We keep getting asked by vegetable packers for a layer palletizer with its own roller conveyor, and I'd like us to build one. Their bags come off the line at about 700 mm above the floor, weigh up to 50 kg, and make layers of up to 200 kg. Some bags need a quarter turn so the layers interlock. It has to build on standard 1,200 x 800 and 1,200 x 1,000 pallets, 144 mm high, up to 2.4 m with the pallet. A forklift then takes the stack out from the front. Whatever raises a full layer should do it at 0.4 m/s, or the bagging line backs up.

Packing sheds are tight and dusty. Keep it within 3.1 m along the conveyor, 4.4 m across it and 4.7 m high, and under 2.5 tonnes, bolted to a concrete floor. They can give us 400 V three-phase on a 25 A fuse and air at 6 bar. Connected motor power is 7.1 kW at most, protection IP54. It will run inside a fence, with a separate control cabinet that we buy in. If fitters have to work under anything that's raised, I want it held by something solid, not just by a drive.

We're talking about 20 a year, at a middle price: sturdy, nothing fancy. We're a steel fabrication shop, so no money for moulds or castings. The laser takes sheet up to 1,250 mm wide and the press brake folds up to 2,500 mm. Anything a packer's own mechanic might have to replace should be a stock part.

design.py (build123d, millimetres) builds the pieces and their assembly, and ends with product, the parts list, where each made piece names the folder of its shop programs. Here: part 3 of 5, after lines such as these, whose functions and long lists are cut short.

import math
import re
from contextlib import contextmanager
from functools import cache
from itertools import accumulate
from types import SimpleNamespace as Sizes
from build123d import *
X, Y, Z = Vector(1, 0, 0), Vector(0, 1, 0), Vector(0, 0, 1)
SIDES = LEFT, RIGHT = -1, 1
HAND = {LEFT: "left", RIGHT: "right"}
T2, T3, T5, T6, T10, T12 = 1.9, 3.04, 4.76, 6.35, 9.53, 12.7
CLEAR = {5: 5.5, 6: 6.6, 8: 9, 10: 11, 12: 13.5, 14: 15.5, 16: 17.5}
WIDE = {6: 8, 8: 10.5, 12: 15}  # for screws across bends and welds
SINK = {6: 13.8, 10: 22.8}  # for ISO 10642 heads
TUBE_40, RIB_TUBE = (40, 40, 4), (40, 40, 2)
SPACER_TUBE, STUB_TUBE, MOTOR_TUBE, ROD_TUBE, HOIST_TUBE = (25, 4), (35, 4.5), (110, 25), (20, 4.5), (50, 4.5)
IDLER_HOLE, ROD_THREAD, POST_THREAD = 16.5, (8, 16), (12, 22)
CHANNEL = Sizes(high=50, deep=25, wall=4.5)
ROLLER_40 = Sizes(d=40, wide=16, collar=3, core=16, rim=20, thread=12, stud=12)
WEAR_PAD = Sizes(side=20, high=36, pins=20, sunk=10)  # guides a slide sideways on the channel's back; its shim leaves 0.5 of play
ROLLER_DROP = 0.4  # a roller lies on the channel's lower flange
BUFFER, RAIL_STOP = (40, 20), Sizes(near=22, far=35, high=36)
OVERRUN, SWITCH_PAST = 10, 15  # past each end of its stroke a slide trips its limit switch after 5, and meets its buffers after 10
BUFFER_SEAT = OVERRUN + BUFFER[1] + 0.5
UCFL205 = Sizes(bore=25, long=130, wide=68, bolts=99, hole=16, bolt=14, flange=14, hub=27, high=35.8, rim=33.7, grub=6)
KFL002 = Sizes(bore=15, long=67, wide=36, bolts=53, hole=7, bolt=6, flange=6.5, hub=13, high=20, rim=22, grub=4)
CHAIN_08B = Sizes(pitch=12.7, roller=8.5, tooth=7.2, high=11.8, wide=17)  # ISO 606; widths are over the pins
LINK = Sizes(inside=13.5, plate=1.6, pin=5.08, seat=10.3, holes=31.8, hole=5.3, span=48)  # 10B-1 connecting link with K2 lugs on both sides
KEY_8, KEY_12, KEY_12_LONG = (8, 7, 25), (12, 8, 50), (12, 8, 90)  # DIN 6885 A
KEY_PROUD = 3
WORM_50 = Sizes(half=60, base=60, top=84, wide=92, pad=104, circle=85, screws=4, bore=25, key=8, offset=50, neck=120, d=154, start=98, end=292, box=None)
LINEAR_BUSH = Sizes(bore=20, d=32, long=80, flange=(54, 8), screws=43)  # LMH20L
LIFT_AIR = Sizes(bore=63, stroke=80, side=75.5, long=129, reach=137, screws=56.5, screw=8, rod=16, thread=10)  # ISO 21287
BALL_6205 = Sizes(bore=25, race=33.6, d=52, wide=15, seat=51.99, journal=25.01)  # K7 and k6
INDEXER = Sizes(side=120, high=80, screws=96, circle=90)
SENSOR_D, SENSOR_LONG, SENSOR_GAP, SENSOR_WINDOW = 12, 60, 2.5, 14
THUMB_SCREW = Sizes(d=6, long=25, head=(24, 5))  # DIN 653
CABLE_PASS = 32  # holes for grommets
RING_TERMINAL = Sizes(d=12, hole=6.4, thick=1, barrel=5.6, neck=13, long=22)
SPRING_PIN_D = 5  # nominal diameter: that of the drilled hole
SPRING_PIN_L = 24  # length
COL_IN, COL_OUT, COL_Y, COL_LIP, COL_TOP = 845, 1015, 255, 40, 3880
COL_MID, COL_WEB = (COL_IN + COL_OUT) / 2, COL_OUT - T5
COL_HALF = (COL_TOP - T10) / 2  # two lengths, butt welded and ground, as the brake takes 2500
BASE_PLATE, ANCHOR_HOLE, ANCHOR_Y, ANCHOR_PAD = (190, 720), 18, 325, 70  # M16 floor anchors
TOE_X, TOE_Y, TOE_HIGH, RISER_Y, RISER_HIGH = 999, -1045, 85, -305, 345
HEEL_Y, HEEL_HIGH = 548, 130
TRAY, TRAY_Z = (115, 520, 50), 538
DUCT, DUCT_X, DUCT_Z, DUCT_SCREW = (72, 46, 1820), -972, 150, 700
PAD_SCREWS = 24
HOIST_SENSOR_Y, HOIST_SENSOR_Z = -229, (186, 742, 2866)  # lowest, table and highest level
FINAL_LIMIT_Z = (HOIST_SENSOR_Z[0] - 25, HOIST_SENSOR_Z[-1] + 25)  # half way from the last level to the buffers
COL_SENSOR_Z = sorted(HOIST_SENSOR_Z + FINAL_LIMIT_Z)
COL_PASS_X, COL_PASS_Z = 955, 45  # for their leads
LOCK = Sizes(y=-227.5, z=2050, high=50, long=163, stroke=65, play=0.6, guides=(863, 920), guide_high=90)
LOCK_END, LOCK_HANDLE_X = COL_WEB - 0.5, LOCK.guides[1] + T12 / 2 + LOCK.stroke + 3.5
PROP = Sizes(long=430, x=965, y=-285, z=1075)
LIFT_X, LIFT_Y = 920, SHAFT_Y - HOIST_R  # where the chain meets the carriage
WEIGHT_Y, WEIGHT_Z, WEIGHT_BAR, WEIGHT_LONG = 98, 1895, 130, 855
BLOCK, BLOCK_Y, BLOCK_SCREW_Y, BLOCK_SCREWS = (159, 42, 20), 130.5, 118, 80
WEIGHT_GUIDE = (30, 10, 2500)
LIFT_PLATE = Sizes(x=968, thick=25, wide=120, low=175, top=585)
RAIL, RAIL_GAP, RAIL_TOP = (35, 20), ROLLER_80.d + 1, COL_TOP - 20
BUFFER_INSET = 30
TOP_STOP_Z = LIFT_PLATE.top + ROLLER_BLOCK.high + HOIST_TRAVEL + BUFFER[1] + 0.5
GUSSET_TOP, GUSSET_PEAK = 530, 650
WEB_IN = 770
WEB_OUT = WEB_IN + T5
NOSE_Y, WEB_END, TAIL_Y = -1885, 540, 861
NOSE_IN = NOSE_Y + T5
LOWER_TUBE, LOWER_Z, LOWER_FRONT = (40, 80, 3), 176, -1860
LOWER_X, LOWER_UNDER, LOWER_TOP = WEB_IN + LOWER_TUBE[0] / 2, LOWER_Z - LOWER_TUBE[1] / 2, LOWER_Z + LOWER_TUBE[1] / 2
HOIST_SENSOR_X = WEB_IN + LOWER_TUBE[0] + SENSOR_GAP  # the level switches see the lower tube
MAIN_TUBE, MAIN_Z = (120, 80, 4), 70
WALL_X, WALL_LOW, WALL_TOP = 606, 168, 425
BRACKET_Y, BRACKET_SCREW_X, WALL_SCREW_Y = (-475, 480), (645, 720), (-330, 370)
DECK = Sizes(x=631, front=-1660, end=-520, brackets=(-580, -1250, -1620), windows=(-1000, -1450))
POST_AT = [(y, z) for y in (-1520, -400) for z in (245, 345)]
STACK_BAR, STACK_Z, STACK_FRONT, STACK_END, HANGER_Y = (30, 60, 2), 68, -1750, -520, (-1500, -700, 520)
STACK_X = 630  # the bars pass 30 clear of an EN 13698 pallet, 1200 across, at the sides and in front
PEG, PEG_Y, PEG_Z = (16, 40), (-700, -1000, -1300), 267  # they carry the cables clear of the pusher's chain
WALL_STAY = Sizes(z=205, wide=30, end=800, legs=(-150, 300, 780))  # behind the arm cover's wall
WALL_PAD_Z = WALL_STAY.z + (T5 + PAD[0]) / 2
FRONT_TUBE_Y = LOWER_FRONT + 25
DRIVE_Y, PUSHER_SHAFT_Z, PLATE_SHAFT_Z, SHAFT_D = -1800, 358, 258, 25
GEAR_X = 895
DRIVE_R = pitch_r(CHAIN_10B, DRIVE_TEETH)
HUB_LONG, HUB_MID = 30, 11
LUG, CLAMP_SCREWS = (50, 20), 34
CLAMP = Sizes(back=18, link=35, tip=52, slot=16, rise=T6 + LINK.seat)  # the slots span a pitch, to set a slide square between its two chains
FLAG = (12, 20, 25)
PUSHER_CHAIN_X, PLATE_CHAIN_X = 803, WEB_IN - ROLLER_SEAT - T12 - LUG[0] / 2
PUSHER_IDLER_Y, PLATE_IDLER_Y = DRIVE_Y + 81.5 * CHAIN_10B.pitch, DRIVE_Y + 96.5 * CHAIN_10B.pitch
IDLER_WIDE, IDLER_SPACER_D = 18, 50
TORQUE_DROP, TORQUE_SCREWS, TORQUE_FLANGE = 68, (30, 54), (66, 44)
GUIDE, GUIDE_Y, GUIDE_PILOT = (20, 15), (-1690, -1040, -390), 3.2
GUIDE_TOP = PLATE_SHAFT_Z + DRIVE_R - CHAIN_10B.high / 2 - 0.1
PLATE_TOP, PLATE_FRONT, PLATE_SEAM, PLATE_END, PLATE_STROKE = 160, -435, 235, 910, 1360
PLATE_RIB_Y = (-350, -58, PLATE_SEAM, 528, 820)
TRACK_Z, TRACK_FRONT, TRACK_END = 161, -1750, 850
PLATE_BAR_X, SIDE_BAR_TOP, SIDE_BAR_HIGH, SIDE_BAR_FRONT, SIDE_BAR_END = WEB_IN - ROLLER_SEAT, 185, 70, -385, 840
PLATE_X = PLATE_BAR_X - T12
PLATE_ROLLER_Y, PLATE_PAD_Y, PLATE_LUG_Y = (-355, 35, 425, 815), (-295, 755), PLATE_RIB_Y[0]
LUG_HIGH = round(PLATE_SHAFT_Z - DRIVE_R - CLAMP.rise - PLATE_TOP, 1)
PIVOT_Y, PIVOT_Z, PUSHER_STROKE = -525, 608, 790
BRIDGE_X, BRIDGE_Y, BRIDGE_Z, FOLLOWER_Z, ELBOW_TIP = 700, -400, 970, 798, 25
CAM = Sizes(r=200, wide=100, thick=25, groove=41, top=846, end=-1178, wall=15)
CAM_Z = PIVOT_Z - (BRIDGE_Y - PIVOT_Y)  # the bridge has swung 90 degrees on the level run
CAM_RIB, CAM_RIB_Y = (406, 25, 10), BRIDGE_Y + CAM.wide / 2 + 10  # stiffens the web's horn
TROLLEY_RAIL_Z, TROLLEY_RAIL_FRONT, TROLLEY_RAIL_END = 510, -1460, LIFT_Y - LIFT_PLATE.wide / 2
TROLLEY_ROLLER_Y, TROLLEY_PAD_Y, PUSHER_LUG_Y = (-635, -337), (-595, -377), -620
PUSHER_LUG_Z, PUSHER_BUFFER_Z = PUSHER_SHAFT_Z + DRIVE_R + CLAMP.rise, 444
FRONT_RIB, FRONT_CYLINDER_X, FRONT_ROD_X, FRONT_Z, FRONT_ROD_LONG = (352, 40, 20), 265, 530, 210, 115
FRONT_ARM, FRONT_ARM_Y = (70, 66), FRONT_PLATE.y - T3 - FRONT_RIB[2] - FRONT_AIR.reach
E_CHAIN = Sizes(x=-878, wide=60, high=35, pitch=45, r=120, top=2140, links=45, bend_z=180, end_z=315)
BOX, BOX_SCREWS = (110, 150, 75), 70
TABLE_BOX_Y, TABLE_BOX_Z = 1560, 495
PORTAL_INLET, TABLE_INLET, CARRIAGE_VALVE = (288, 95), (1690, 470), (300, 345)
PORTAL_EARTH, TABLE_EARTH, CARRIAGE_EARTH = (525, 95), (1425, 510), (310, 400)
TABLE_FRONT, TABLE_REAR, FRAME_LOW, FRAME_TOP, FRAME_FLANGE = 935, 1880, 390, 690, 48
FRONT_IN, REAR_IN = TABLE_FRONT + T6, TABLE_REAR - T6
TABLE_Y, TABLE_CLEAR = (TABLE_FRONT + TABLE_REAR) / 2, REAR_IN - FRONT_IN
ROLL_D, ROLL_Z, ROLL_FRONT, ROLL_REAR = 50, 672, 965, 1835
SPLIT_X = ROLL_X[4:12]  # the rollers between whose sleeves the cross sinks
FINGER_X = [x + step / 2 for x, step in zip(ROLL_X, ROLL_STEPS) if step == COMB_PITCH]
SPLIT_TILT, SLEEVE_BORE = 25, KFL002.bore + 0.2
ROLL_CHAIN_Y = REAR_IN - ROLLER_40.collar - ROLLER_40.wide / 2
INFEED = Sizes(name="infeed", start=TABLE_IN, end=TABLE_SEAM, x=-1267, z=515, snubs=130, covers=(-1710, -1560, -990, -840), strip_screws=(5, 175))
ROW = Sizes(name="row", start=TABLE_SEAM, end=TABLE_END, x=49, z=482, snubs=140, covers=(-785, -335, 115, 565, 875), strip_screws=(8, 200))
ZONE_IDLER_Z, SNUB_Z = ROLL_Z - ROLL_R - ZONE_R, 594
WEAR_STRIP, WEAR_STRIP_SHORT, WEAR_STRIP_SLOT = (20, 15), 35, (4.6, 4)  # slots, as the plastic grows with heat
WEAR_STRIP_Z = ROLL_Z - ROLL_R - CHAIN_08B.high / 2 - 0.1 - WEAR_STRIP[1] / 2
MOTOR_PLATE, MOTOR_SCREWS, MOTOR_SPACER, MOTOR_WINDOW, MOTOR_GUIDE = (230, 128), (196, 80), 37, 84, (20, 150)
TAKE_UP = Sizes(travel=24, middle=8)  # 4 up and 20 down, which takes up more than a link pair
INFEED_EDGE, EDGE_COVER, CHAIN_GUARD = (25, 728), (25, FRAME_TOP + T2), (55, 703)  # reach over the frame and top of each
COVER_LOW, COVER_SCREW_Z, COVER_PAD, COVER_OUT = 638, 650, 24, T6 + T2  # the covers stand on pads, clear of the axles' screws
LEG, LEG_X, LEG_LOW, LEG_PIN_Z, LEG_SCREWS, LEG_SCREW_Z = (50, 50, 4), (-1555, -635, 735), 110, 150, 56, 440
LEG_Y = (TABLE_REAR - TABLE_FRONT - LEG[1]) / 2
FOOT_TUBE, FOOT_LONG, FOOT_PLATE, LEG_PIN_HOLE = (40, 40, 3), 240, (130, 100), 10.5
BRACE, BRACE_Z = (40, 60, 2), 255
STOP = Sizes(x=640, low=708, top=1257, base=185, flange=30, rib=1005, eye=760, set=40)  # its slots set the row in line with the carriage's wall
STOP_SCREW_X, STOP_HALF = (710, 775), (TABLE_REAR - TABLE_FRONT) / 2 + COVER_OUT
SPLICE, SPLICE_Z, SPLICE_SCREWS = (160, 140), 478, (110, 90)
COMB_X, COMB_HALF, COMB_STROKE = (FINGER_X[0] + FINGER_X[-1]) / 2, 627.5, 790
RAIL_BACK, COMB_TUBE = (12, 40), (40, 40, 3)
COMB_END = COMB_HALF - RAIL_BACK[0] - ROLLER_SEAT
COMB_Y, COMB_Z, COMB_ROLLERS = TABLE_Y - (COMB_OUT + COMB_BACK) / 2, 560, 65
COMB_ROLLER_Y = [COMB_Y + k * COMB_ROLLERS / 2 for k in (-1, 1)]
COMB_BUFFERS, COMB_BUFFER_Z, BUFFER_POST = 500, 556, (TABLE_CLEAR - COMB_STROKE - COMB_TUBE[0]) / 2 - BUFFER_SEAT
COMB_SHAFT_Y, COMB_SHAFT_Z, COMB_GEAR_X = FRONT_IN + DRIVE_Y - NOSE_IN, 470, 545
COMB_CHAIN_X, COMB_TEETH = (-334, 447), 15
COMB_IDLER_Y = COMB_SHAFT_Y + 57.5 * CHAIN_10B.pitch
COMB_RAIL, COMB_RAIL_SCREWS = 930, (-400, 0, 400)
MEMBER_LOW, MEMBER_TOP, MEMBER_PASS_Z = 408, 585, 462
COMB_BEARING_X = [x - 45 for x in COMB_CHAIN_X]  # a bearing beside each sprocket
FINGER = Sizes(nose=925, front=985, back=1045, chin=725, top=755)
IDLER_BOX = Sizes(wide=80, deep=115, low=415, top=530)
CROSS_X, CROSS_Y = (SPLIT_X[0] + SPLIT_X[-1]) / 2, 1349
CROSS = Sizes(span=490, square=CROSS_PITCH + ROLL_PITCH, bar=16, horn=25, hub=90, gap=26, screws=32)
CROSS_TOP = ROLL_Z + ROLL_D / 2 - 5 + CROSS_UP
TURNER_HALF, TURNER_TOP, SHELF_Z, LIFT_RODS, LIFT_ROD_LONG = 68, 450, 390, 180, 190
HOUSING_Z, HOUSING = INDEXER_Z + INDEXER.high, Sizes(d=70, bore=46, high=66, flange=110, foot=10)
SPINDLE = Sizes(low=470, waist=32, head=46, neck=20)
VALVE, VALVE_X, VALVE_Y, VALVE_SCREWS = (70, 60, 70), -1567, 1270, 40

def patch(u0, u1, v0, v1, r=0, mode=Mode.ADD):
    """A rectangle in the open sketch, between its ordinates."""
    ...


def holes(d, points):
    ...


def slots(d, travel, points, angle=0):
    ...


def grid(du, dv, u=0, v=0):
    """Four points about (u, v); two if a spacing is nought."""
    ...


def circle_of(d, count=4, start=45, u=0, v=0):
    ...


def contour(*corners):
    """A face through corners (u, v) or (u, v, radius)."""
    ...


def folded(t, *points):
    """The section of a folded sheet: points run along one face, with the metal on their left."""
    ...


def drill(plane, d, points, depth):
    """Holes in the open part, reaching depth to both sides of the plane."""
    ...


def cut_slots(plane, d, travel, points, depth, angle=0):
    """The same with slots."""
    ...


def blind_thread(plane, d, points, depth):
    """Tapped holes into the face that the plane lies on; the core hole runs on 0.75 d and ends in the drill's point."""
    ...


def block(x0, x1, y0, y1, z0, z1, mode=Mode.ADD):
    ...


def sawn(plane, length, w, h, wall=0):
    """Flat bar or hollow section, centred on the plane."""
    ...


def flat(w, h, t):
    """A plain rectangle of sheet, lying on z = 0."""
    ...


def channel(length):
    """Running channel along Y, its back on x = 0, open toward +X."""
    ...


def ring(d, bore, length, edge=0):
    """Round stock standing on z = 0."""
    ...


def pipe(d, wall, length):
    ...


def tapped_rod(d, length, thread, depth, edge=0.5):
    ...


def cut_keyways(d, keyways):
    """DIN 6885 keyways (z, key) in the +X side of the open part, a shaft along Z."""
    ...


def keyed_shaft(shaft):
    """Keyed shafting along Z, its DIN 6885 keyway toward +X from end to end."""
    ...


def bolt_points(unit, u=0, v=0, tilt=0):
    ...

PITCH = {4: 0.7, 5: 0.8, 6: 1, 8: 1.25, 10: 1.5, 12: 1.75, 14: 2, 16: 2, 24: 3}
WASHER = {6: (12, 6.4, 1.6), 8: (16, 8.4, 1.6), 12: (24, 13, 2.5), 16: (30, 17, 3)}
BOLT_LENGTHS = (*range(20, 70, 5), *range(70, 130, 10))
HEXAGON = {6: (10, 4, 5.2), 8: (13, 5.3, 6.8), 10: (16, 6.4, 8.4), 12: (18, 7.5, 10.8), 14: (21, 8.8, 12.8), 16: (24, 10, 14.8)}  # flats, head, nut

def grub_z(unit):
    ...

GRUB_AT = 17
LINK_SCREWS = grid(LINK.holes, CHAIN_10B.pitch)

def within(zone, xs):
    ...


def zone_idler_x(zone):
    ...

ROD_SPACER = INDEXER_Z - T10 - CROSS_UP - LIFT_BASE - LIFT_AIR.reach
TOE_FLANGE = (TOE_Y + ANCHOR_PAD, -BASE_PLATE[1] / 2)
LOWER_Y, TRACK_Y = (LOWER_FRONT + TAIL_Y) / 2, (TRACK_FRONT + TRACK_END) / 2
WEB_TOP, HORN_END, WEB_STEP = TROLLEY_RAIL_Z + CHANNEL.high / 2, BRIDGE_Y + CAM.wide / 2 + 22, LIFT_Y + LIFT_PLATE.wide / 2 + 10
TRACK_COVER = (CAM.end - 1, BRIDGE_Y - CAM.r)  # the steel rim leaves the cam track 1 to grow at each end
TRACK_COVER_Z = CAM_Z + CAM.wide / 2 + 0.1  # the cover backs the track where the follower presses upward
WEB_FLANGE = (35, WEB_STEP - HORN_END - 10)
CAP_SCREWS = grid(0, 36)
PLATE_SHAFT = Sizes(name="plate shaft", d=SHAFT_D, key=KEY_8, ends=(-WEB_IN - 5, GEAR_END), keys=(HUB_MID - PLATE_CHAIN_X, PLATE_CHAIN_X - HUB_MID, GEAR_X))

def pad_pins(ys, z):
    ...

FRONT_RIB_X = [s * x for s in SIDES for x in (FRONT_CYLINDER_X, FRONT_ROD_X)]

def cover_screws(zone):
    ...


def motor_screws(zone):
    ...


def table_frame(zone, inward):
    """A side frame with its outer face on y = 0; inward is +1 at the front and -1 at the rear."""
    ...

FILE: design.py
def rear_frame(zone):
    with BuildPart() as frame:
        add(table_frame(zone, -1))
        drill(Plane.XZ, CLEAR[8], motor_screws(zone), T6)
        drill(Plane.XZ, ROLLER_40.thread, grid(zone.snubs, 0, zone.x, SNUB_Z), T6)
        drill(Plane.XZ, IDLER_HOLE, [(x, ZONE_IDLER_Z) for x in zone_idler_x(zone)], T6)
        cut_slots(Plane.XZ, *WEAR_STRIP_SLOT, [(x, WEAR_STRIP_Z) for x in strip_screws(zone)], T6)
        with BuildSketch(Plane.XZ):
            with Locations((zone.x, zone.z - TAKE_UP.middle)):
                RectangleRounded(MOTOR_WINDOW, MOTOR_WINDOW + TAKE_UP.travel - 4, 8)
            for x in within(zone, COMB_CHAIN_X):
                patch(x - 30, x + 30, COMB_SHAFT_Z - 50, IDLER_BOX.top - T3, 2)
        extrude(amount=T6, mode=Mode.SUBTRACT)
    return frame.part


def make_front_infeed_frame():
    return table_frame(INFEED, 1)


def make_front_row_frame():
    with BuildPart() as frame:
        add(table_frame(ROW, 1))
        drill(Plane.XZ, WIDE[8], [(COMB_GEAR_X - WORM_50.wide / 2 - x, COMB_SHAFT_Z + TORQUE_DROP) for x in TORQUE_SCREWS], T6)
    return frame.part


def make_rear_infeed_frame():
    return rear_frame(INFEED)


def make_rear_row_frame():
    return rear_frame(ROW)


def make_splice_plate():
    with BuildPart() as plate:
        with BuildSketch(Plane.XZ):
            RectangleRounded(*SPLICE, 5)
            holes(WIDE[8], grid(*SPLICE_SCREWS))
        extrude(amount=T5 / 2, both=True)
    return plate.part


def make_cover_pad():
    with BuildPart() as pad:
        with BuildSketch():
            RectangleRounded(COVER_PAD, COVER_PAD, 3)
            holes(8, [(0, 0)])
        extrude(amount=T6)
    return pad.part


def frame_cover(zone, inward, reach, top, notches=()):
    """An angle over the rollers' ends, on screws of its own; the frame's outer face is y = 0."""
    section = [(inward * reach, top), (-inward * COVER_OUT, top), (-inward * COVER_OUT, COVER_LOW)][::inward]
    with BuildPart() as cover:
        with BuildSketch(Plane.YZ.offset(zone.start + 0.5)):
            add(folded(T2, *section))
        extrude(amount=zone.end - zone.start - 1)
        drill(Plane.XZ, WIDE[8], cover_screws(zone), COVER_OUT)
        for x in notches:
            block(x - 7, x + 7, inward * 8, inward * reach, top - T2, top, Mode.SUBTRACT)
        if within(zone, SPLIT_X):  # window for the flange bearings
            block(SPLIT_X[0] - 38, SPLIT_X[-1] + 38, -inward * COVER_OUT, 0, COVER_LOW, FRAME_TOP + 2, Mode.SUBTRACT)
    return cover.part


def make_infeed_edge_cover():
    return frame_cover(INFEED, 1, *INFEED_EDGE, SPLIT_X)


def make_row_edge_cover():
    return frame_cover(ROW, 1, *EDGE_COVER, FINGER_X)


def make_infeed_chain_guard():
    return frame_cover(INFEED, -1, *CHAIN_GUARD)

def make_row_chain_guard():
    return frame_cover(ROW, -1, *CHAIN_GUARD)


def make_sensor_shelf():
    with BuildPart() as shelf:
        with BuildSketch():
            patch(-85, 85, -45, 15, 4)
            holes(CLEAR[6], [(0, 0)])
        extrude(amount=T5)
    return shelf.part


def make_table_leg():
    with BuildPart() as leg:
        with Locations((0, 0, (FRAME_LOW + LEG_LOW) / 2)):
            add(sawn(Plane.XY, FRAME_LOW - LEG_LOW, *LEG))
        drill(Plane.YZ, LEG_PIN_HOLE, [(0, LEG_PIN_Z)], LEG[0])
    return leg.part


def make_leg_head():
    with BuildPart() as head:
        with BuildSketch(Plane.XZ):
            add(contour((-20, 270), (20, 270), (48, FRAME_LOW - 20), (48, 470, 6), (-48, 470, 6), (-48, FRAME_LOW - 20)))
            holes(WIDE[8], grid(LEG_SCREWS, 0, 0, LEG_SCREW_Z))
        extrude(amount=T5 / 2, both=True)
    return head.part


def make_leg_brace():
    return sawn(Plane.XZ, 2 * LEG_Y - LEG[1], *BRACE)


def make_foot_tube():
    with BuildPart() as tube:
        with Locations((0, 0, T10 + FOOT_LONG / 2)):
            add(sawn(Plane.XY, FOOT_LONG, *FOOT_TUBE))
        drill(Plane.YZ, LEG_PIN_HOLE, [(0, LEG_PIN_Z + 30 * k) for k in range(-3, 3)], LEG[0])  # height settings
    return tube.part


def make_foot_plate():
    with BuildPart() as plate:
        with BuildSketch():
            RectangleRounded(FOOT_PLATE[1], FOOT_PLATE[0], 5)
            holes(CLEAR[12], grid(0, FOOT_PLATE[0] - 36))
        extrude(amount=T10)
    return plate.part


def make_end_stop():
    with BuildPart() as stop:
        with BuildSketch(Plane.XZ):
            add(folded(T3, (STOP.flange, STOP.top), (0, STOP.top), (0, STOP.low), (STOP.base, STOP.low)))
        extrude(amount=STOP_HALF, both=True)
        drill(Plane.YZ, SENSOR_D, [(0, STOP.eye)], T3)
    return stop.part


def make_end_stop_gusset():
    with BuildPart() as gusset:
        with BuildSketch(Plane.XZ):
            add(contour((0, STOP.low - 8), (40, STOP.low - 8, 5), (40, COVER_LOW, 5), (STOP.base + 6, COVER_LOW, 5), (STOP.base + 6, STOP.low),
                        (STOP.flange, STOP.top), (0, STOP.top)))
            slots(CLEAR[8], STOP.set, [(x - STOP.x + STOP.set / 2, COVER_SCREW_Z) for x in STOP_SCREW_X])
        extrude(amount=T3 / 2, both=True)
    return gusset.part


def make_end_stop_rib():
    with BuildPart() as rib:
        with BuildSketch():
            patch(T3, STOP.flange + 5, -STOP_HALF, STOP_HALF)
        extrude(amount=T5)
    return rib.part


# ---------------------------------------------------------------- rollers and their drives


def make_roller_shaft():
    return ring(KFL002.bore, 0, TABLE_REAR - TABLE_FRONT + 2 * KFL002.high)


def sleeve(length):
    return ring(ROLL_D, SLEEVE_BORE, length)


SLEEVE_GAP = CROSS.square + CROSS.gap / 2  # from the cross's axis to the long sleeves
HUB_GAP = CROSS.hub / 2 + 3


def make_front_sleeve():
    return sleeve(CROSS_Y - SLEEVE_GAP - ROLL_FRONT)


def make_rear_sleeve():
    return sleeve(ROLL_REAR - CROSS_Y - SLEEVE_GAP)


def make_middle_sleeve():
    return sleeve(CROSS.square - CROSS.gap)


def make_short_sleeve():
    return sleeve(CROSS.square - CROSS.gap / 2 - HUB_GAP)


def make_motor_plate():
    with BuildPart() as plate:
        with BuildSketch(Plane.XZ):
            RectangleRounded(*MOTOR_PLATE, 6)
            holes(56, [(0, 0)])
            holes(CLEAR[8], circle_of(WORM_50.circle))
            slots(CLEAR[8], TAKE_UP.travel, grid(*MOTOR_SCREWS), 90)  # slides down to tension the chain
        extrude(amount=-T5)
    return plate.part


def make_motor_guide():
    return flat(*MOTOR_GUIDE, T5)


def strip_screws(zone):
    count, spacing = zone.strip_screws
    return [sum(zone_idler_x(zone)) / 2 + (k - (count - 1) / 2) * spacing for k in range(count)]


def wear_strip(zone):
    left, right = zone_idler_x(zone)
    with BuildPart() as strip:
        with BuildSketch(Plane.XZ):
            patch(left + WEAR_STRIP_SHORT, right - WEAR_STRIP_SHORT, -WEAR_STRIP[1] / 2, WEAR_STRIP[1] / 2)
            holes(GUIDE_PILOT, [(x, 0) for x in strip_screws(zone)])
        extrude(amount=WEAR_STRIP[0])
    return strip.part


def make_infeed_wear_strip():
    return wear_strip(INFEED)


def make_row_wear_strip():
    return wear_strip(ROW)


def make_motor_spacer():
    with BuildPart() as spacer:
        add(pipe(*MOTOR_TUBE, MOTOR_SPACER))
        drill(Plane.XY, CLEAR[8], circle_of(WORM_50.circle), MOTOR_SPACER)
    return spacer.part


ZONE_GEAR_Y = TABLE_REAR + T5 + MOTOR_SPACER + WORM_50.wide / 2
STUB_LONG, STUB_THREAD = 157, (12, 24)
STUB_Y = ZONE_GEAR_Y + WORM_50.wide / 2 - STUB_LONG  # it ends flush with the hollow shaft, so that its washer lies on both
STUB_KEYWAYS = [(y - STUB_Y, KEY_8) for y in (ROLL_CHAIN_Y + HUB_MID + 1, ZONE_GEAR_Y)]


def make_drive_stub():
    with BuildPart() as stub:
        add(tapped_rod(SHAFT_D, STUB_LONG, *STUB_THREAD, 1))
        cut_keyways(SHAFT_D, STUB_KEYWAYS)
    return stub.part


STUB_SLEEVE_Y = ROLL_CHAIN_Y + HUB_LONG - CHAIN_08B.tooth / 2


def make_stub_sleeve():
    return pipe(*STUB_TUBE, ZONE_GEAR_Y - WORM_50.wide / 2 - STUB_SLEEVE_Y)


# ---------------------------------------------------------------- comb

COMB_WINDOWS = grid(COMB_STROKE + COMB_ROLLERS + 2 * SWITCH_PAST, 0)  # through them the limit switches see the rollers' studs
COMB_SENSORS = [(TABLE_Y + y, COMB_Z) for y, _ in COMB_WINDOWS]
COMB_SENSOR_REACH = T5 + RAIL_BACK[0] + CHANNEL.wall - 0.2
COMB_SHAFT = Sizes(name="comb shaft", d=SHAFT_D, key=KEY_8, ends=(round(COMB_BEARING_X[0] - UCFL205.high - 2), round(COMB_X + COMB_HALF + T5 + UCFL205.high + 2)),
                   keys=(*[x - HUB_MID for x in COMB_CHAIN_X], COMB_GEAR_X))


def make_comb_member():
    with BuildPart() as member:
        with BuildSketch(Plane.YZ):
            patch(FRONT_IN, REAR_IN, MEMBER_LOW, MEMBER_TOP)
            holes(SHAFT_D + 15, [(COMB_SHAFT_Y, COMB_SHAFT_Z)])
            holes(CABLE_PASS, [(TABLE_Y, MEMBER_PASS_Z)])
            holes(CLEAR[UCFL205.bolt], bolt_points(UCFL205, COMB_SHAFT_Y, COMB_SHAFT_Z))
            holes(CLEAR[8], [(TABLE_Y + y, COMB_Z) for y in COMB_RAIL_SCREWS])
            holes(CLEAR[6], grid(BOX_SCREWS, 0, TABLE_BOX_Y, TABLE_BOX_Z) + grid(0, PAD_SCREWS, *TABLE_INLET) + [TABLE_EARTH])
            holes(SENSOR_D, COMB_SENSORS)
        extrude(amount=T5 / 2, both=True)
    return member.part


def make_bearing_bracket():
    with BuildPart() as bracket:
        with BuildSketch(Plane.YZ):
            wall, tip = FRONT_IN - COMB_SHAFT_Y, UCFL205.long / 2 + 6
            add(contour((wall, -55), (tip, -35, 12), (tip, 35, 12), (wall, 55)))
            holes(SHAFT_D + 15, [(0, 0)])
            holes(CLEAR[UCFL205.bolt], bolt_points(UCFL205))
        extrude(amount=T5)
    return bracket.part


def make_buffer_post():
    return ring(BUFFER[0], 8, BUFFER_POST)


def make_comb_rail():
    with BuildPart() as rail:
        add(channel(COMB_RAIL))
        drill(Plane.YZ, SENSOR_WINDOW, COMB_WINDOWS, CHANNEL.wall)
    return rail.part


def make_rail_back():
    with BuildPart() as bar:
        add(sawn(Plane.XZ, COMB_RAIL, *RAIL_BACK))
        drill(Plane.YZ, 8, [(y, 0) for y in COMB_RAIL_SCREWS], RAIL_BACK[0])
        drill(Plane.YZ, SENSOR_WINDOW, COMB_WINDOWS, RAIL_BACK[0])
    return bar.part


def make_comb_shaft():
    return keyed_shaft(COMB_SHAFT)


def make_comb_beam():
    return sawn(Plane.YZ, 2 * (COMB_END - T12), *COMB_TUBE)


def make_comb_end_plate():
    with BuildPart() as plate:
        with BuildSketch(Plane.YZ):
            patch(COMB_ROLLER_Y[0] - 18, COMB_ROLLER_Y[1] + 18, COMB_Z - 24, COMB_Z + 24, 6)
            holes(ROLLER_40.thread, [(y, COMB_Z - ROLLER_DROP) for y in COMB_ROLLER_Y])
            holes(SPRING_PIN_D, pad_pins([COMB_Y], COMB_Z))
        extrude(amount=T12 / 2, both=True)
    return plate.part


def make_comb_tine():
    f, seat, toe, heel = FINGER, COMB_Z + 20, COMB_Y - 16, COMB_Y + 16
    with BuildPart() as tine:
        with BuildSketch(Plane.YZ):
            add(contour((toe, seat), (heel, seat), (heel, seat + 15), (f.back, seat + 60, 20), (f.back, f.top, 10), (f.nose, f.top, 6), (f.nose, f.chin, 6),
                        (f.front, f.chin, 15), (f.front, seat + 60, 20)))
            holes(16, [((f.front + f.back) / 2, f.chin - 5)])
        extrude(amount=T5 / 2, both=True)
    return tine.part


def make_idler_cheek():
    b = IDLER_BOX
    with BuildPart() as cheek:
        with BuildSketch(Plane.YZ):
            add(contour((0, b.low), (b.deep - T3, b.low), (b.deep - T3, b.top - T3, 4), (0, b.top - T3)))
            slots(IDLER_HOLE, 18, [(COMB_IDLER_Y - TABLE_REAR + 2, COMB_SHAFT_Z)])  # the idler slides to tension the chain
        extrude(amount=T5 / 2, both=True)
    return cheek.part


def make_idler_hood():
    b = IDLER_BOX
    with BuildPart() as hood:
        with BuildSketch(Plane.YZ):
            add(folded(T3, (b.deep, b.low), (b.deep, b.top), (0, b.top)))
        extrude(amount=b.wide / 2 + T5, both=True)
    return hood.part


def make_comb_idler_spacer():
    return pipe(*SPACER_TUBE, (IDLER_BOX.wide - IDLER_WIDE) / 2)


# ---------------------------------------------------------------- turner


def make_turner_member():
    with BuildPart() as member:
        with BuildSketch(Plane.YZ):
            Polygon((FRONT_IN, MEMBER_LOW), (FRONT_IN + 60, MEMBER_LOW), (CROSS_Y - 160, SHELF_Z - 25), (CROSS_Y + 160, SHELF_Z - 25), (REAR_IN - 60, MEMBER_LOW),
                    (REAR_IN, MEMBER_LOW), (REAR_IN, TURNER_TOP), (FRONT_IN, TURNER_TOP), align=None)
        extrude(amount=T5 / 2, both=True)
    return member.part


def make_turner_shelf():
    with BuildPart() as shelf:
        with BuildSketch():
            Rectangle(2 * TURNER_HALF, LIFT_RODS + 90)
            holes(LINEAR_BUSH.bore + 4, [(0, 0), *grid(0, LIFT_RODS)])
            holes(CLEAR[8], grid(LIFT_AIR.screws, LIFT_AIR.screws))
            holes(5, grid(LINEAR_BUSH.screws, LIFT_RODS))
        extrude(amount=-T10)
    return shelf.part


def make_valve_bracket():
    with BuildPart() as bracket:
        with BuildSketch():
            patch(-VALVE[0] / 2, CROSS_X - TURNER_HALF - VALVE_X, -VALVE[1] / 2, VALVE[1] / 2)
            holes(CLEAR[6], grid(VALVE_SCREWS, 0))
        extrude(amount=T5)
    return bracket.part


def make_lift_table():
    with BuildPart() as table:
        with BuildSketch():
            RectangleRounded(INDEXER.side + 6, LIFT_RODS + 40, 10)
            holes(CLEAR[8], grid(0, LIFT_RODS) + grid(INDEXER.screws, INDEXER.screws))
        extrude(amount=-T10)
        CounterSinkHole(CLEAR[10] / 2, SINK[10] / 2, counter_sink_angle=90)
    return table.part


def make_lift_rod():
    return tapped_rod(LINEAR_BUSH.bore, LIFT_ROD_LONG, *ROD_THREAD, 1)


def make_rod_spacer():
    return pipe(*ROD_TUBE, ROD_SPACER)


def make_spindle_housing():
    h, seat, wide = HOUSING, BALL_6205.seat / 2, BALL_6205.wide
    with BuildPart() as housing:
        with BuildSketch(Plane.XZ):  # two seats for 6205 bearings
            Polygon((seat + 0.5, 0), (h.flange / 2, 0), (h.flange / 2, h.foot), (h.d / 2, h.foot), (h.d / 2, h.high), (seat + 0.5, h.high), (seat, h.high - 0.5),
                    (seat, h.high - wide),
                    (h.bore / 2, h.high - wide), (h.bore / 2, wide), (seat, wide), (seat, 0.5), align=None)
        revolve(axis=Axis.Z)
        drill(Plane.XY, CLEAR[8], circle_of(INDEXER.circle), h.foot)
    return housing.part


SPINDLE_TOP, SPINDLE_SHOULDER, SPINDLE_KEY = CROSS_TOP - T10 - SPINDLE.low, HOUSING_Z + HOUSING.high - SPINDLE.low, 18
CLIP_GROOVE = Sizes(d=23.9, wide=1.3, top=HOUSING_Z - SPINDLE.low)  # DIN 471, 25 mm


def make_spindle():
    r, head = BALL_6205.journal / 2, SPINDLE_TOP - SPINDLE.neck
    with BuildPart() as spindle:
        with BuildSketch(Plane.XZ):
            Polygon((0, 0), (r - 1, 0), (r, 1), (r, SPINDLE_SHOULDER), (SPINDLE.waist / 2, SPINDLE_SHOULDER), (SPINDLE.waist / 2, head - 7),
                    (SPINDLE.head / 2, head), (SPINDLE.head / 2, SPINDLE_TOP), (0, SPINDLE_TOP), align=None)
            patch(CLIP_GROOVE.d / 2, r, CLIP_GROOVE.top - CLIP_GROOVE.wide, CLIP_GROOVE.top, mode=Mode.SUBTRACT)
        revolve(axis=Axis.Z)
        cut_keyways(SHAFT_D, [(SPINDLE_KEY, KEY_8)])
        blind_thread(Plane.XY.offset(SPINDLE_TOP), 6, circle_of(CROSS.screws), 12)
    return spindle.part


def make_turning_cross():
    c = CROSS
    with BuildPart() as cross:
        with BuildSketch():
            for turn in (0, 90):
                SlotOverall(c.span, c.bar, rotation=turn)
            with PolarLocations(c.square, 4):
                SlotOverall(2 * (c.square + c.horn) + c.bar, c.bar, rotation=90)
            Circle(c.hub / 2)
        extrude(amount=-T10)
        with Locations(*circle_of(c.screws)):
            CounterSinkHole(CLEAR[6] / 2, SINK[6] / 2, counter_sink_angle=90)
    return cross.part


# ---------------------------------------------------------------- the fitter's list
# Each copy is entered once, in the order of assembly, with its place, its body, its way in and what it is joined to.

PLACES, BODIES, JOINS, JOINTS, COUPLES, DRIVES, ORDER, ANCHORED = {}, {"frame": []}, [], [], [], [], [], []
open_bodies, open_groups = ["frame"], [ORDER]
FLIP_X, FLIP_Y = Rot(180, 0, 0), Rot(0, 180, 0)
THREAD_LOCK = ", thread lock"


def facing(point, z, x=None):
    """A place whose Z points along z; its X points down, or along the machine's X if z is upright."""
    return Plane(point, x_dir=x if x is not None else X if abs(z.Z) > 0.9 else -Z, z_dir=z).location


def side(s, x, y=0, z=0):
    """A place on the right, or turned half round on the left."""
    return Pos(s * x, y, z) * Rot(0, 0, 90 - 90 * s)


def handed(s):
    """Turns a piece over for the left side."""
    return Rot(0, 90 - 90 * s, 0)


def axis_of(place):
    return Plane(place).z_dir


@contextmanager
def body(name):
    open_bodies.append(name)
    yield name
    open_bodies.pop()


def joint(name, kind, at, axis, span=None):
    """Opens a new body on the open one."""
    JOINTS.append({"name": name, "type": kind, "on": open_bodies[-1], "moves": name, "at": list(at), "axis": list(axis), **({"range": span} if span else {})})
    return body(name)


@contextmanager
def group(name, way, travel, then=()):
    open_groups.append([])
    yield
    steps = open_groups.pop()
    open_groups[-1].append({"group": name, "steps": steps})
    step([f"@{name}"], way, travel, then)


def enter(piece, place):
    PLACES.setdefault(piece, []).append(place)
    name = f"{piece}-{len(PLACES[piece])}"
    BODIES.setdefault(open_bodies[-1], []).append(name)
    return name


def step(names, way=None, travel=40, then=(), **how):
    """The way in, read from the place outward; then lists further straight moves."""
    if then:
        how["path"] = [list(move) for move in (way * travel, *then)]
    elif way is not None:
        how.update({"from": list(way), "travel": travel})
    open_groups[-1].append({"put": names, **how})


def put(piece, place, way=None, travel=40, weld=(), **how):
    name = enter(piece, place)
    step([name], way, travel, **how)
    JOINS.extend([name, other, "weld"] for other in weld)  # MAG fillet and butt welds; TIG on stainless, with 309L filler where it meets S235
    return name


def thread_run(piece):
    size = re.search(r"\dx(\d+)", piece)
    return int(size[1]) if size else 18


def locked(piece):
    """A machine screw goes into its tapped hole with medium thread lock."""
    return piece + THREAD_LOCK * bool(re.search(r" M\d+x", piece))


def screws(piece, place, points=((0, 0),), z=0, clear=4, then=()):
    """Screws or nuts that bear at height z of a place, and come in against its Z."""
    step([enter(locked(piece), place * Pos(u, v, z)) for u, v in points], axis_of(place), thread_run(piece) + clear, then)


def screws_at(piece, points, way, clear=4, then=(), washer=None):
    """The same by points of the machine; washer gives the size of one that goes under each head."""
    if washer:
        screws_at(f"Washer M{washer}", points, way, clear + 10 * (not then), then)
        points = [Vector(p) + way * WASHER[washer][2] for p in points]
    step([enter(locked(piece), facing(p, way)) for p in points], way, thread_run(piece) + clear, then)


def seats(place, points=((0, 0),), z=0):
    return [(place * Pos(u, v, z)).position for u, v in points]


def bolts(kind, d, points, way, grip, washers=(), clear=4, then=(), held_from=None):
    """Through bolts with lock nuts; washers names the ends that have one. A nut with no room to go on is held in its place first."""
    head, nut = (WASHER[d][2] if end in washers else 0 for end in ("head", "nut"))
    length = next(n for n in BOLT_LENGTHS if n >= head + grip + nut + HEXAGON[d][2] + 0.3 * d + PITCH[d])
    behind = [Vector(p) - way * grip for p in points]
    if held_from is not None:
        step([enter(f"Lock nut M{d}", facing(p, -way)) for p in behind], held_from, 250)
    if head:
        screws_at(f"Washer M{d}", points, way)
    step([enter(f"{kind} M{d}x{length}", facing(Vector(p) + way * head, way)) for p in points], way, length + clear)
    if held_from is None:
        screws_at(f"Lock nut M{d}", behind, -way, clear + d, then, d if nut else None)


def wear_pad(carrier, point, way):
    """A pad and its shim on two pins; a thicker shim takes up wear."""
    place = facing(point, way)
    pins = [put("Spring pin", place * Pos(*p, SPRING_PIN_L - WEAR_PAD.sunk), way) for p in grid(WEAR_PAD.pins, 0)]
    put("Pad shim", place, way)
    pad = put("Wear pad", place * Pos(0, 0, T3), way)
    JOINS.extend([pin, other, "press"] for pin in pins for other in (carrier, pad))


def buffer(seat, way):
    put("Rubber buffer", facing(seat, way), way, 15)


def earth_stud(seat, out, toward, wall):
    """A ring terminal on bare metal, on a screw that holds nothing else."""
    put("Earth terminal", facing(seat, out, toward), out)
    bolts("Button screw", 6, [Vector(seat) - out * wall], -out, wall + RING_TERMINAL.thick)


def set_screw(place, bore, d, length, z):
    screws(f"Set screw M{d}x{length}", place * Pos(-bore / 2 - length, 0, z) * Rot(0, -90, 0))


def wheel(piece, fixed, place, way=None, travel=None):
    """A bought wheel that turns on its own stud, axle or inner ring; gives its joint and its copy."""
    hub = enter(fixed, place)
    with joint(f"{piece.lower()} {len(PLACES[fixed])}", "hinge", place.position, axis_of(place)) as name:
        rim = enter(piece, place)
    step([hub, rim], axis_of(place) if way is None else way, travel or 25)
    return name, rim


def track_roller(point, way):
    return wheel("Track roller", "Track roller stud", facing(point, way))


def bearing(piece, place, shaft, travel=40, turn=0, then=()):
    """A flange unit, its housing turned on the wall, its ring on the body of the shaft."""
    housing = enter(piece, place * Rot(0, 0, turn))
    with body(shaft):
        step([housing, enter(f"{piece} ring", place)], axis_of(place), travel, then)


def lock_bearing(unit, place, shaft):
    with body(shaft):
        set_screw(place, unit.bore, unit.grub, unit.grub, grub_z(unit))


def bolt_shaft_bearing(place):
    bolts("Hex bolt", UCFL205.bolt, seats(place, bolt_points(UCFL205, tilt=90), -T5), -axis_of(place), T5 + UCFL205.flange)


def put_shaft(piece, shaft, y, z, travel=None):
    return put(piece, facing((shaft.ends[0], y, z), X), X if travel else None, travel)


def fit_key(piece, size, place, d, **how):
    """A key under a shaft that lies along the X of place."""
    return put(piece, place * Pos(0, 0, -d / 2 - KEY_PROUD), **{"way": -axis_of(place), "travel": 12, **how})


def bed_key(shaft, *key, **how):
    """In keyed shafting a key is bedded in retaining compound, so that it can't creep along the keyway."""
    JOINS.append([fit_key(*key, **how), shaft, "glue"])


def gearmotor(piece, centre, toward, offset, shaft, way=None, travel=40):
    """The motor points along toward and lies beside the output along offset; gives case and output."""
    output_axis = toward.cross(offset)
    pair = [enter(piece, facing(centre, output_axis, toward))]
    with body(shaft):
        pair.append(enter(f"{piece} output", facing(centre, output_axis)))
    step(pair, way, travel)
    return pair


def drive(name, by, rated, peak, speed, brake=False):
    """A motor's peak is what its inverter allows for a minute, about one and a half times the rated torque; an air drive's is its force at 6 bar."""
    DRIVES.append({"joint": name, "by": by, "rated": rated, "peak": peak, "speed": speed, "brake": brake})


def chained(follower, driver, chain, **ratio):
    """follower and driver are (joint, copy)."""
    COUPLES.append({"follows": follower[0], "drive": driver[0], "between": [follower[1], driver[1]], "belt": chain, **ratio})


def sensor(piece, seat, back, reach):
    """Screwed through a wall from behind and locked with a nut; its face stands reach ahead of the seat."""
    put(piece, facing(Vector(seat) - back * reach, back), back, reach + 5)
    put("Sensor nut", facing(seat, back), back, SENSOR_LONG - reach + 2)


def chain_anchor(point, way, wall, then=()):
    """A threaded anchor through a wall, set by a nut on each side."""
    place = facing(point, way)
    with group(f"anchor {len(PLACES.get('Chain anchor', [])) + 1}", way, 70):
        put("Chain anchor", place * Pos(0, 0, 30))
        put("Nut M16", place, -way, 70)
    put("Lock nut M16", place * FLIP_X * Pos(0, 0, wall), -way, 50, then=then)


def last(piece):
    return f"{piece}-{len(PLACES[piece])}"


def fit_service_lock(s):
    with joint(f"{HAND[s]} service lock", "slide", (s * LOCK.guides[0], LOCK.y, LOCK.z), -s * X, [0, LOCK.stroke]):
        bolt = put("Lock bolt", side(s, 0, LOCK.y, LOCK.z), -s * X, 200)
        screws_at("Cap screw M6x80", [(s * LOCK_HANDLE_X, LOCK.y, LOCK.z - LOCK.high / 2 - 68)], -Z, then=[-s * 60 * X, 60 * Y, -s * 200 * X])  # the handle
    put("Thumb screw", Pos(s * LOCK.guides[1], LOCK.y, LOCK.z + LOCK.high / 2 + THUMB_SCREW.long), Z)
    JOINTS[-1]["holds_by"] = [last("Thumb screw"), bolt]


def fit_weight_prop(s):
    """Hung under its lug by its own screw."""
    lug = Pos(s * PROP.x, PROP.y, PROP.z)
    with group(f"{HAND[s]} weight prop", -Y, 100):
        prop = put("Weight prop", lug * Pos(0, 0, -T12 - PROP.long / 2))
        put("Prop cap", lug * Pos(0, 0, -T12), Z, weld=[prop])
    put("Hex bolt M16x70", lug * Pos(0, 0, T10), Z, 74)


def fit_column(s):
    with group(f"{HAND[s]} column", s * X, 400):
        base = put("Base plate", Pos(s * COL_MID, 0, T10 / 2) * handed(s))
        lower = put("Lower column", side(s, COL_OUT, 0, T10), Z, weld=[base])
        upper = put("Upper column", side(s, COL_OUT, 0, T10 + COL_HALF), Z, weld=[lower])
        rails = [put("Column rail", Pos(s * (COL_WEB - RAIL[0] / 2), LIFT_Y + k * (RAIL_GAP + RAIL[1]) / 2, (RAIL_TOP + T10) / 2), -s * X, 200,
                     [lower, upper]) for k in (-1, 1)]
        put("Weight guide", Pos(s * (COL_WEB - WEIGHT_GUIDE[0] / 2), WEIGHT_Y - BLOCK_Y - (BLOCK[1] + WEIGHT_GUIDE[1]) / 2 - 0.7, 50 + WEIGHT_GUIDE[2] / 2), -s * X,
            200, [lower, upper])
        put("Top stop", side(s, LIFT_PLATE.x, LIFT_Y, TOP_STOP_Z), -s * X, 200, [upper, *rails])
        for x in LOCK.guides:
            put("Lock guide", Pos(s * x, LOCK.y, LOCK.z), Y, 60, [upper])
        put("Prop lug", Pos(s * PROP.x, PROP.y, PROP.z), -Y, weld=[lower])
        ANCHORED.append(base)
        for piece, y, k in (("Toe", TOE_Y, -1), ("Heel", HEEL_Y, 1)):
            foot = put(piece, Pos(s * TOE_X, 0, 0), k * Y, 150, [base, lower])
            ANCHORED.append(put("Anchor pad", Pos(s * (TOE_X - (T10 + ANCHOR_PAD) / 2), y - k * ANCHOR_PAD / 2, 0), -s * X, weld=[foot]))
            if piece == "Toe":
                put("Toe flange", Pos(s * (TOE_X - (T10 + ANCHOR_PAD) / 2), sum(TOE_FLANGE) / 2, 0), Z, weld=[foot, base])
        if s == LEFT:
            put("Cable tray", Pos(-COL_OUT, 5, TRAY_Z), -X, weld=[lower])
            ducts = [DUCT_Z + (k + 0.5) * DUCT[2] for k in (0, 1)]
            for x, z in [(DUCT_X, z + k * DUCT_SCREW) for z in ducts for k in (-1, 1)] + [(E_CHAIN.x, E_CHAIN.top)]:
                put("Screw pad", Pos(x, COL_Y, z), Y, weld=[upper if z > COL_HALF else lower])
            put("Plate grommet", facing((-COL_PASS_X, COL_Y - T5, COL_PASS_Z), Y), Y)
            for z in COL_SENSOR_Z:
                sensor("Safety switch" if z in FINAL_LIMIT_Z else "Proximity switch", (-COL_IN - T5, HOIST_SENSOR_Y, z), -X, COL_IN + T5 - HOIST_SENSOR_X)
        buffer((s * (COL_MID - BUFFER_INSET), LIFT_Y, T10), Z)
        buffer((s * LIFT_PLATE.x, LIFT_Y, TOP_STOP_Z), -Z)
        fit_service_lock(s)
        fit_weight_prop(s)


CARRIAGE_BUFFERS = [((WEB_IN - RAIL_STOP.far, SIDE_BAR_FRONT - PLATE_STROKE - BUFFER_SEAT, TRACK_Z), Y),
                    ((WEB_OUT + RAIL_STOP.near, PUSHER_LUG_Y - LUG[1] / 2 - PUSHER_STROKE - BUFFER_SEAT, PUSHER_BUFFER_Z), Y),
                    ((WEB_OUT + RAIL_STOP.near, PUSHER_LUG_Y + LUG[1] / 2 + BUFFER_SEAT, PUSHER_BUFFER_Z), -Y)]

def weld_carriage_frame():
    main = put("Main cross tube", Pos(0, LIFT_Y, MAIN_Z))
    tubes, bars, ties, corners = [], [], [], []
    for s in SIDES:
        with group(f"{HAND[s]} side beam", s * X, 400):
            tube = put("Lower tube", Pos(s * LOWER_X, LOWER_Y, LOWER_Z) * handed(-s))
            put("Tube cap", Pos(s * LOWER_X, TAIL_Y, LOWER_Z), Y, weld=[tube])
            web = put("Side web", Pos(s * (WEB_IN + T5 / 2), 0, 0), Z, weld=[tube])
            put("End rib" if s == RIGHT else "Energy chain bracket", Pos(0, WEB_END, 0), Z, 250, [tube, web])
            put("Plate track", side(-s, -WEB_IN, TRACK_Y, TRACK_Z), -s * X, weld=[tube])
            put("Trolley rail", Pos(s * WEB_OUT, 0, TROLLEY_RAIL_Z) * handed(s), s * X, weld=[web])
            put("Cam rib", Pos(s * (WEB_IN - CAM_RIB[1] / 2), CAM_RIB_Y, CAM.top - CAM_RIB[0] / 2), -s * X, weld=[web])
            rim = s * (WEB_IN - CAM.thick / 2)
            put("Track cap", Pos(rim, BRIDGE_Y, CAM.top + 1), -s * X, weld=[web])
            put("Track cap", Pos(rim, TRACK_COVER[0], CAM_Z) * Rot(90, 0, 0), -s * X, weld=[web])
            put("Track cover", Pos(rim, sum(TRACK_COVER) / 2, TRACK_COVER_Z), -s * X, weld=[web])
            put("Web flange", Pos(s * (WEB_IN - WEB_FLANGE[0] / 2), (HORN_END + WEB_STEP) / 2, WEB_TOP - T5), -s * X, weld=[web])
            stay = put("Wall stay", Pos(0, 0, WALL_STAY.z) * handed(s), -s * X, weld=[tube])
            for y in WALL_SCREW_Y:
                put("Screw pad", facing((s * (WALL_X + T2), y, WALL_PAD_Z), s * Y, Z), Z, weld=[stay])
            for y in PEG_Y:
                put("Cable peg", facing((s * WEB_OUT, y, PEG_Z), s * X), s * X, weld=[web])
            for (x, y, z), way in CARRIAGE_BUFFERS:
                put("Rail stop", side(s, x, y - way.Y * T10 / 2, z), s * X if x > WEB_IN else -s * X, 60, [web if x > WEB_IN else tube])
            gussets = [put("Lift gusset", side(s, 0, LIFT_Y + k * (LIFT_PLATE.wide - T10) / 2), s * X, 60, [web, tube]) for k in (-1, 1)]
            anchor = put("Anchor plate", side(s, LIFT_X, LIFT_Y, GUSSET_TOP), Z, 400, gussets)
            put("Lift plate", Pos(s * (LIFT_PLATE.x - LIFT_PLATE.thick / 2), LIFT_Y, 0), s * X, weld=[*gussets, anchor])
            hangers = [put("Bar hanger", side(s, 0, y), -Z, weld=[tube]) for y in HANGER_Y]
            bars.append(put("Side stack bar", Pos(s * (STACK_X + STACK_BAR[0] / 2), (STACK_FRONT + STACK_END) / 2, STACK_Z), -s * X, weld=hangers[:2]))
            for y, z in POST_AT:
                put("Cover post", facing((s * WEB_OUT, y, z), s * X), s * X, weld=[web])
            for y in BRACKET_Y + DECK.brackets:
                put("Cover bracket", side(s, 0, y, WALL_TOP - T2), -s * X, weld=[web])
            for y in GUIDE_Y:
                put("Guide bracket", side(s, PLATE_CHAIN_X, y, GUIDE_TOP - GUIDE[1]), -s * X, weld=[web])
            corners.append(put(f"{HAND[s].title()} corner plate", Pos(0, NOSE_Y, 0), -Y, weld=[web]))
        JOINS.extend([piece, main, "weld"] for piece in gussets)
        tubes.append(tube)
        ties.append(hangers[2])
    front = put("Front cross tube", Pos(0, FRONT_TUBE_Y, LOWER_UNDER + TUBE_40[1] / 2), -Z, 200, tubes)
    for x in FRONT_RIB_X:
        put("Front wall arm", Pos(x, FRONT_ARM_Y, FRONT_Z), Z, weld=[front])
    for y in (STACK_FRONT + STACK_BAR[0] / 2, STACK_END - STACK_BAR[0] / 2):
        put("Cross stack bar", Pos(0, y, STACK_Z), -Z, 100, bars)
    put("Rear tie", Pos(0, HANGER_Y[2], STACK_Z), -Z, 100, ties)
    put("Front beam", Pos(0, NOSE_Y, 0), -Y, 100, corners)


def fit_clamp(lug, along, then=(), flag=False):
    """The attachment link lies along from the lug, whose face is its z = 0; gives the link."""
    place = lug * Rot(0, 0, 90 - 90 * along.Y)
    with group(f"clamp {len(PLACES.get('Chain clamp', [])) + 1}", axis_of(place), 20, then):
        put("Chain clamp", place)
        link = put("Attachment link", place * Pos(0, CLAMP.link, T6), axis_of(place))
        screws("Cap screw M5x8", place * Pos(0, CLAMP.link, T6), LINK_SCREWS, LINK.plate)
    points = seats(place, grid(CLAMP_SCREWS, 0), T6)
    if flag:
        seat = facing(points.pop(), axis_of(place))
        put("Switch flag", seat, axis_of(place), 20)
        screws("Cap screw M6x40", seat, z=FLAG[2])
    screws_at("Cap screw M6x16", points, axis_of(place), washer=6)
    return link


def fit_cross_shaft(shaft, z, chain_x):
    """A shaft through both side beams, with a sprocket for each side."""
    name = shaft.name
    places = {s: facing((s * WEB_IN, DRIVE_Y, z), -s * X) for s in SIDES}
    hubs = {s: facing((s * chain_x, DRIVE_Y, z), -s * X) for s in SIDES}
    turning, inboard = joint(name, "hinge", (0, DRIVE_Y, z), X), chain_x < WEB_IN
    for s in SIDES:
        bearing("Shaft bearing", places[s], name, 150, 90, [Vector(-s * 100, 300)])
        bolt_shaft_bearing(places[s])
    with turning:
        if inboard:  # held in line while the shaft goes through, then slid over their keys
            sprockets = {s: put("Carriage sprocket", hubs[s], -s * X, 100, then=[300 * Y]) for s in SIDES}
        bar = put_shaft(name.capitalize(), shaft, DRIVE_Y, z, 1900)
        for x in shaft.keys:
            slid = {"aside": {sprockets[s]: [-s * 45, 0, 0] for s in SIDES}} if inboard else {}
            bed_key(bar, "Drive key", KEY_8, Pos(x, DRIVE_Y, z), SHAFT_D, **slid)
        if not inboard:
            sprockets = {s: put("Carriage sprocket", hubs[s], s * X, 200) for s in SIDES}
        for s in SIDES:
            set_screw(hubs[s], SHAFT_D, 6, 10, GRUB_AT)
            lock_bearing(UCFL205, places[s], name)
    return {s: (name, sprockets[s]) for s in SIDES}


def fit_carriage_chain(kind, s, sprocket, chain_x, idler_y, z):
    """The idler on its spacer, and the chain round it."""
    out = s * X if chain_x > WEB_IN else -s * X
    seat, back = (WEB_OUT, WEB_IN) if chain_x > WEB_IN else (WEB_IN, WEB_OUT)
    place = facing((s * chain_x, idler_y, z), out)
    put(f"{kind} idler spacer", facing((s * seat, idler_y, z), out), out)
    free = wheel("Carriage idler", "Carriage idler ring", place)
    bolts("Hex bolt", 16, seats(place, z=IDLER_WIDE / 2), out, abs(chain_x - back) + IDLER_WIDE / 2, ["nut"])
    chain = put(f"{kind} chain", facing((s * chain_x, DRIVE_Y, z), X, Y), in_place="wound")
    chained(free, sprocket, chain)
    return chain


def fit_torque_bracket(piece, place, s):
    put(piece, place, -s * Plane(place).x_dir)
    screws("Hex bolt M8x20", place * Rot(0, -s * 90, 0), circle_of(WORM_50.circle), T5)


def anchor_torque_bracket(place, s, wall):
    """Two bolts through the wall that the bracket's flange lies on."""
    outside = NOSE_IN - DRIVE_Y - wall
    put("Torque pad", place * Pos(-s * sum(TORQUE_SCREWS) / 2, outside, -TORQUE_DROP), -Y)
    bolts("Hex bolt", 8, seats(place, [(-s * x, outside - T10) for x in TORQUE_SCREWS], -TORQUE_DROP), -Y, T10 + wall + T5, held_from=-axis_of(place))


def fit_carriage_gearmotor(s, z, shaft):
    face = Pos(s * (GEAR_X - WORM_50.wide / 2), DRIVE_Y, z)
    with group(f"{shaft} drive", s * X, 200):
        pair = gearmotor("Carriage gearmotor", (s * GEAR_X, DRIVE_Y, z), Z, Y, shaft)
        fit_torque_bracket(f"{HAND[s].title()} torque bracket", face, s)
    anchor_torque_bracket(face, s, T5)
    return pair


def fit_plate():
    sprockets = fit_cross_shaft(PLATE_SHAFT, PLATE_SHAFT_Z, PLATE_CHAIN_X)
    lugs = {s: Pos(s * PLATE_CHAIN_X, PLATE_LUG_Y, PLATE_TOP + LUG_HIGH) for s in SIDES}
    for s in SIDES:
        put("Chain guide", Pos(s * PLATE_CHAIN_X, 0, GUIDE_TOP), Z)
        screws_at("Tapping screw 4.2x16", [(s * PLATE_CHAIN_X, y, GUIDE_TOP - GUIDE[1] - T5) for y in GUIDE_Y], -Z)
    with joint("plate", "slide", (0, PLATE_SEAM, PLATE_TOP), -Y, [-OVERRUN, PLATE_STROKE + OVERRUN]), group("plate", Y, 1500):
        ribs = [put("Plate rib", Pos(0, y, PLATE_TOP - T3 - RIB_TUBE[1] / 2), Z) for y in PLATE_RIB_Y]
        bars = [put("Plate side bar", Pos(s * (PLATE_X + T12 / 2), 0, 0), s * X, weld=ribs) for s in SIDES]
        front = put("Front plate sheet", Pos(0, 0, PLATE_TOP), Z, 80, ribs[:3] + bars)
        put("Rear plate sheet", Pos(0, 0, PLATE_TOP), Z, 80, [front] + ribs[2:] + bars)
        for s, bar in zip(SIDES, bars):
            put("Chain lug", lugs[s], Z, weld=[front, bar])
        for s, bar in zip(SIDES, bars):
            for y in PLATE_ROLLER_Y:
                track_roller((s * PLATE_BAR_X, y, TRACK_Z - ROLLER_DROP), s * X)
            for y in PLATE_PAD_Y:
                wear_pad(bar, (s * PLATE_BAR_X, y, TRACK_Z), s * X)
    for s in SIDES:
        with group(f"{HAND[s]} plate buffer", Y, 60):
            put("Buffer plate", side(s, LOWER_X, TAIL_Y + 1.5 * T10, LOWER_Z))
            buffer((s * (WEB_IN - RAIL_STOP.far), TAIL_Y + T10, TRACK_Z), -Y)
        screws_at("Hex bolt M8x20", [(s * LOWER_X, TAIL_Y + 2 * T10, LOWER_Z + v) for _, v in CAP_SCREWS], Y)
        with body("plate"):
            link = fit_clamp(lugs[s], -Y, [-200 * Y, -s * 300 * X])
        chain = fit_carriage_chain("Plate", s, sprockets[s], PLATE_CHAIN_X, PLATE_IDLER_Y, PLATE_SHAFT_Z)
    chained(sprockets[RIGHT], ("plate", link), chain, ratio=-math.degrees(1 / DRIVE_R))
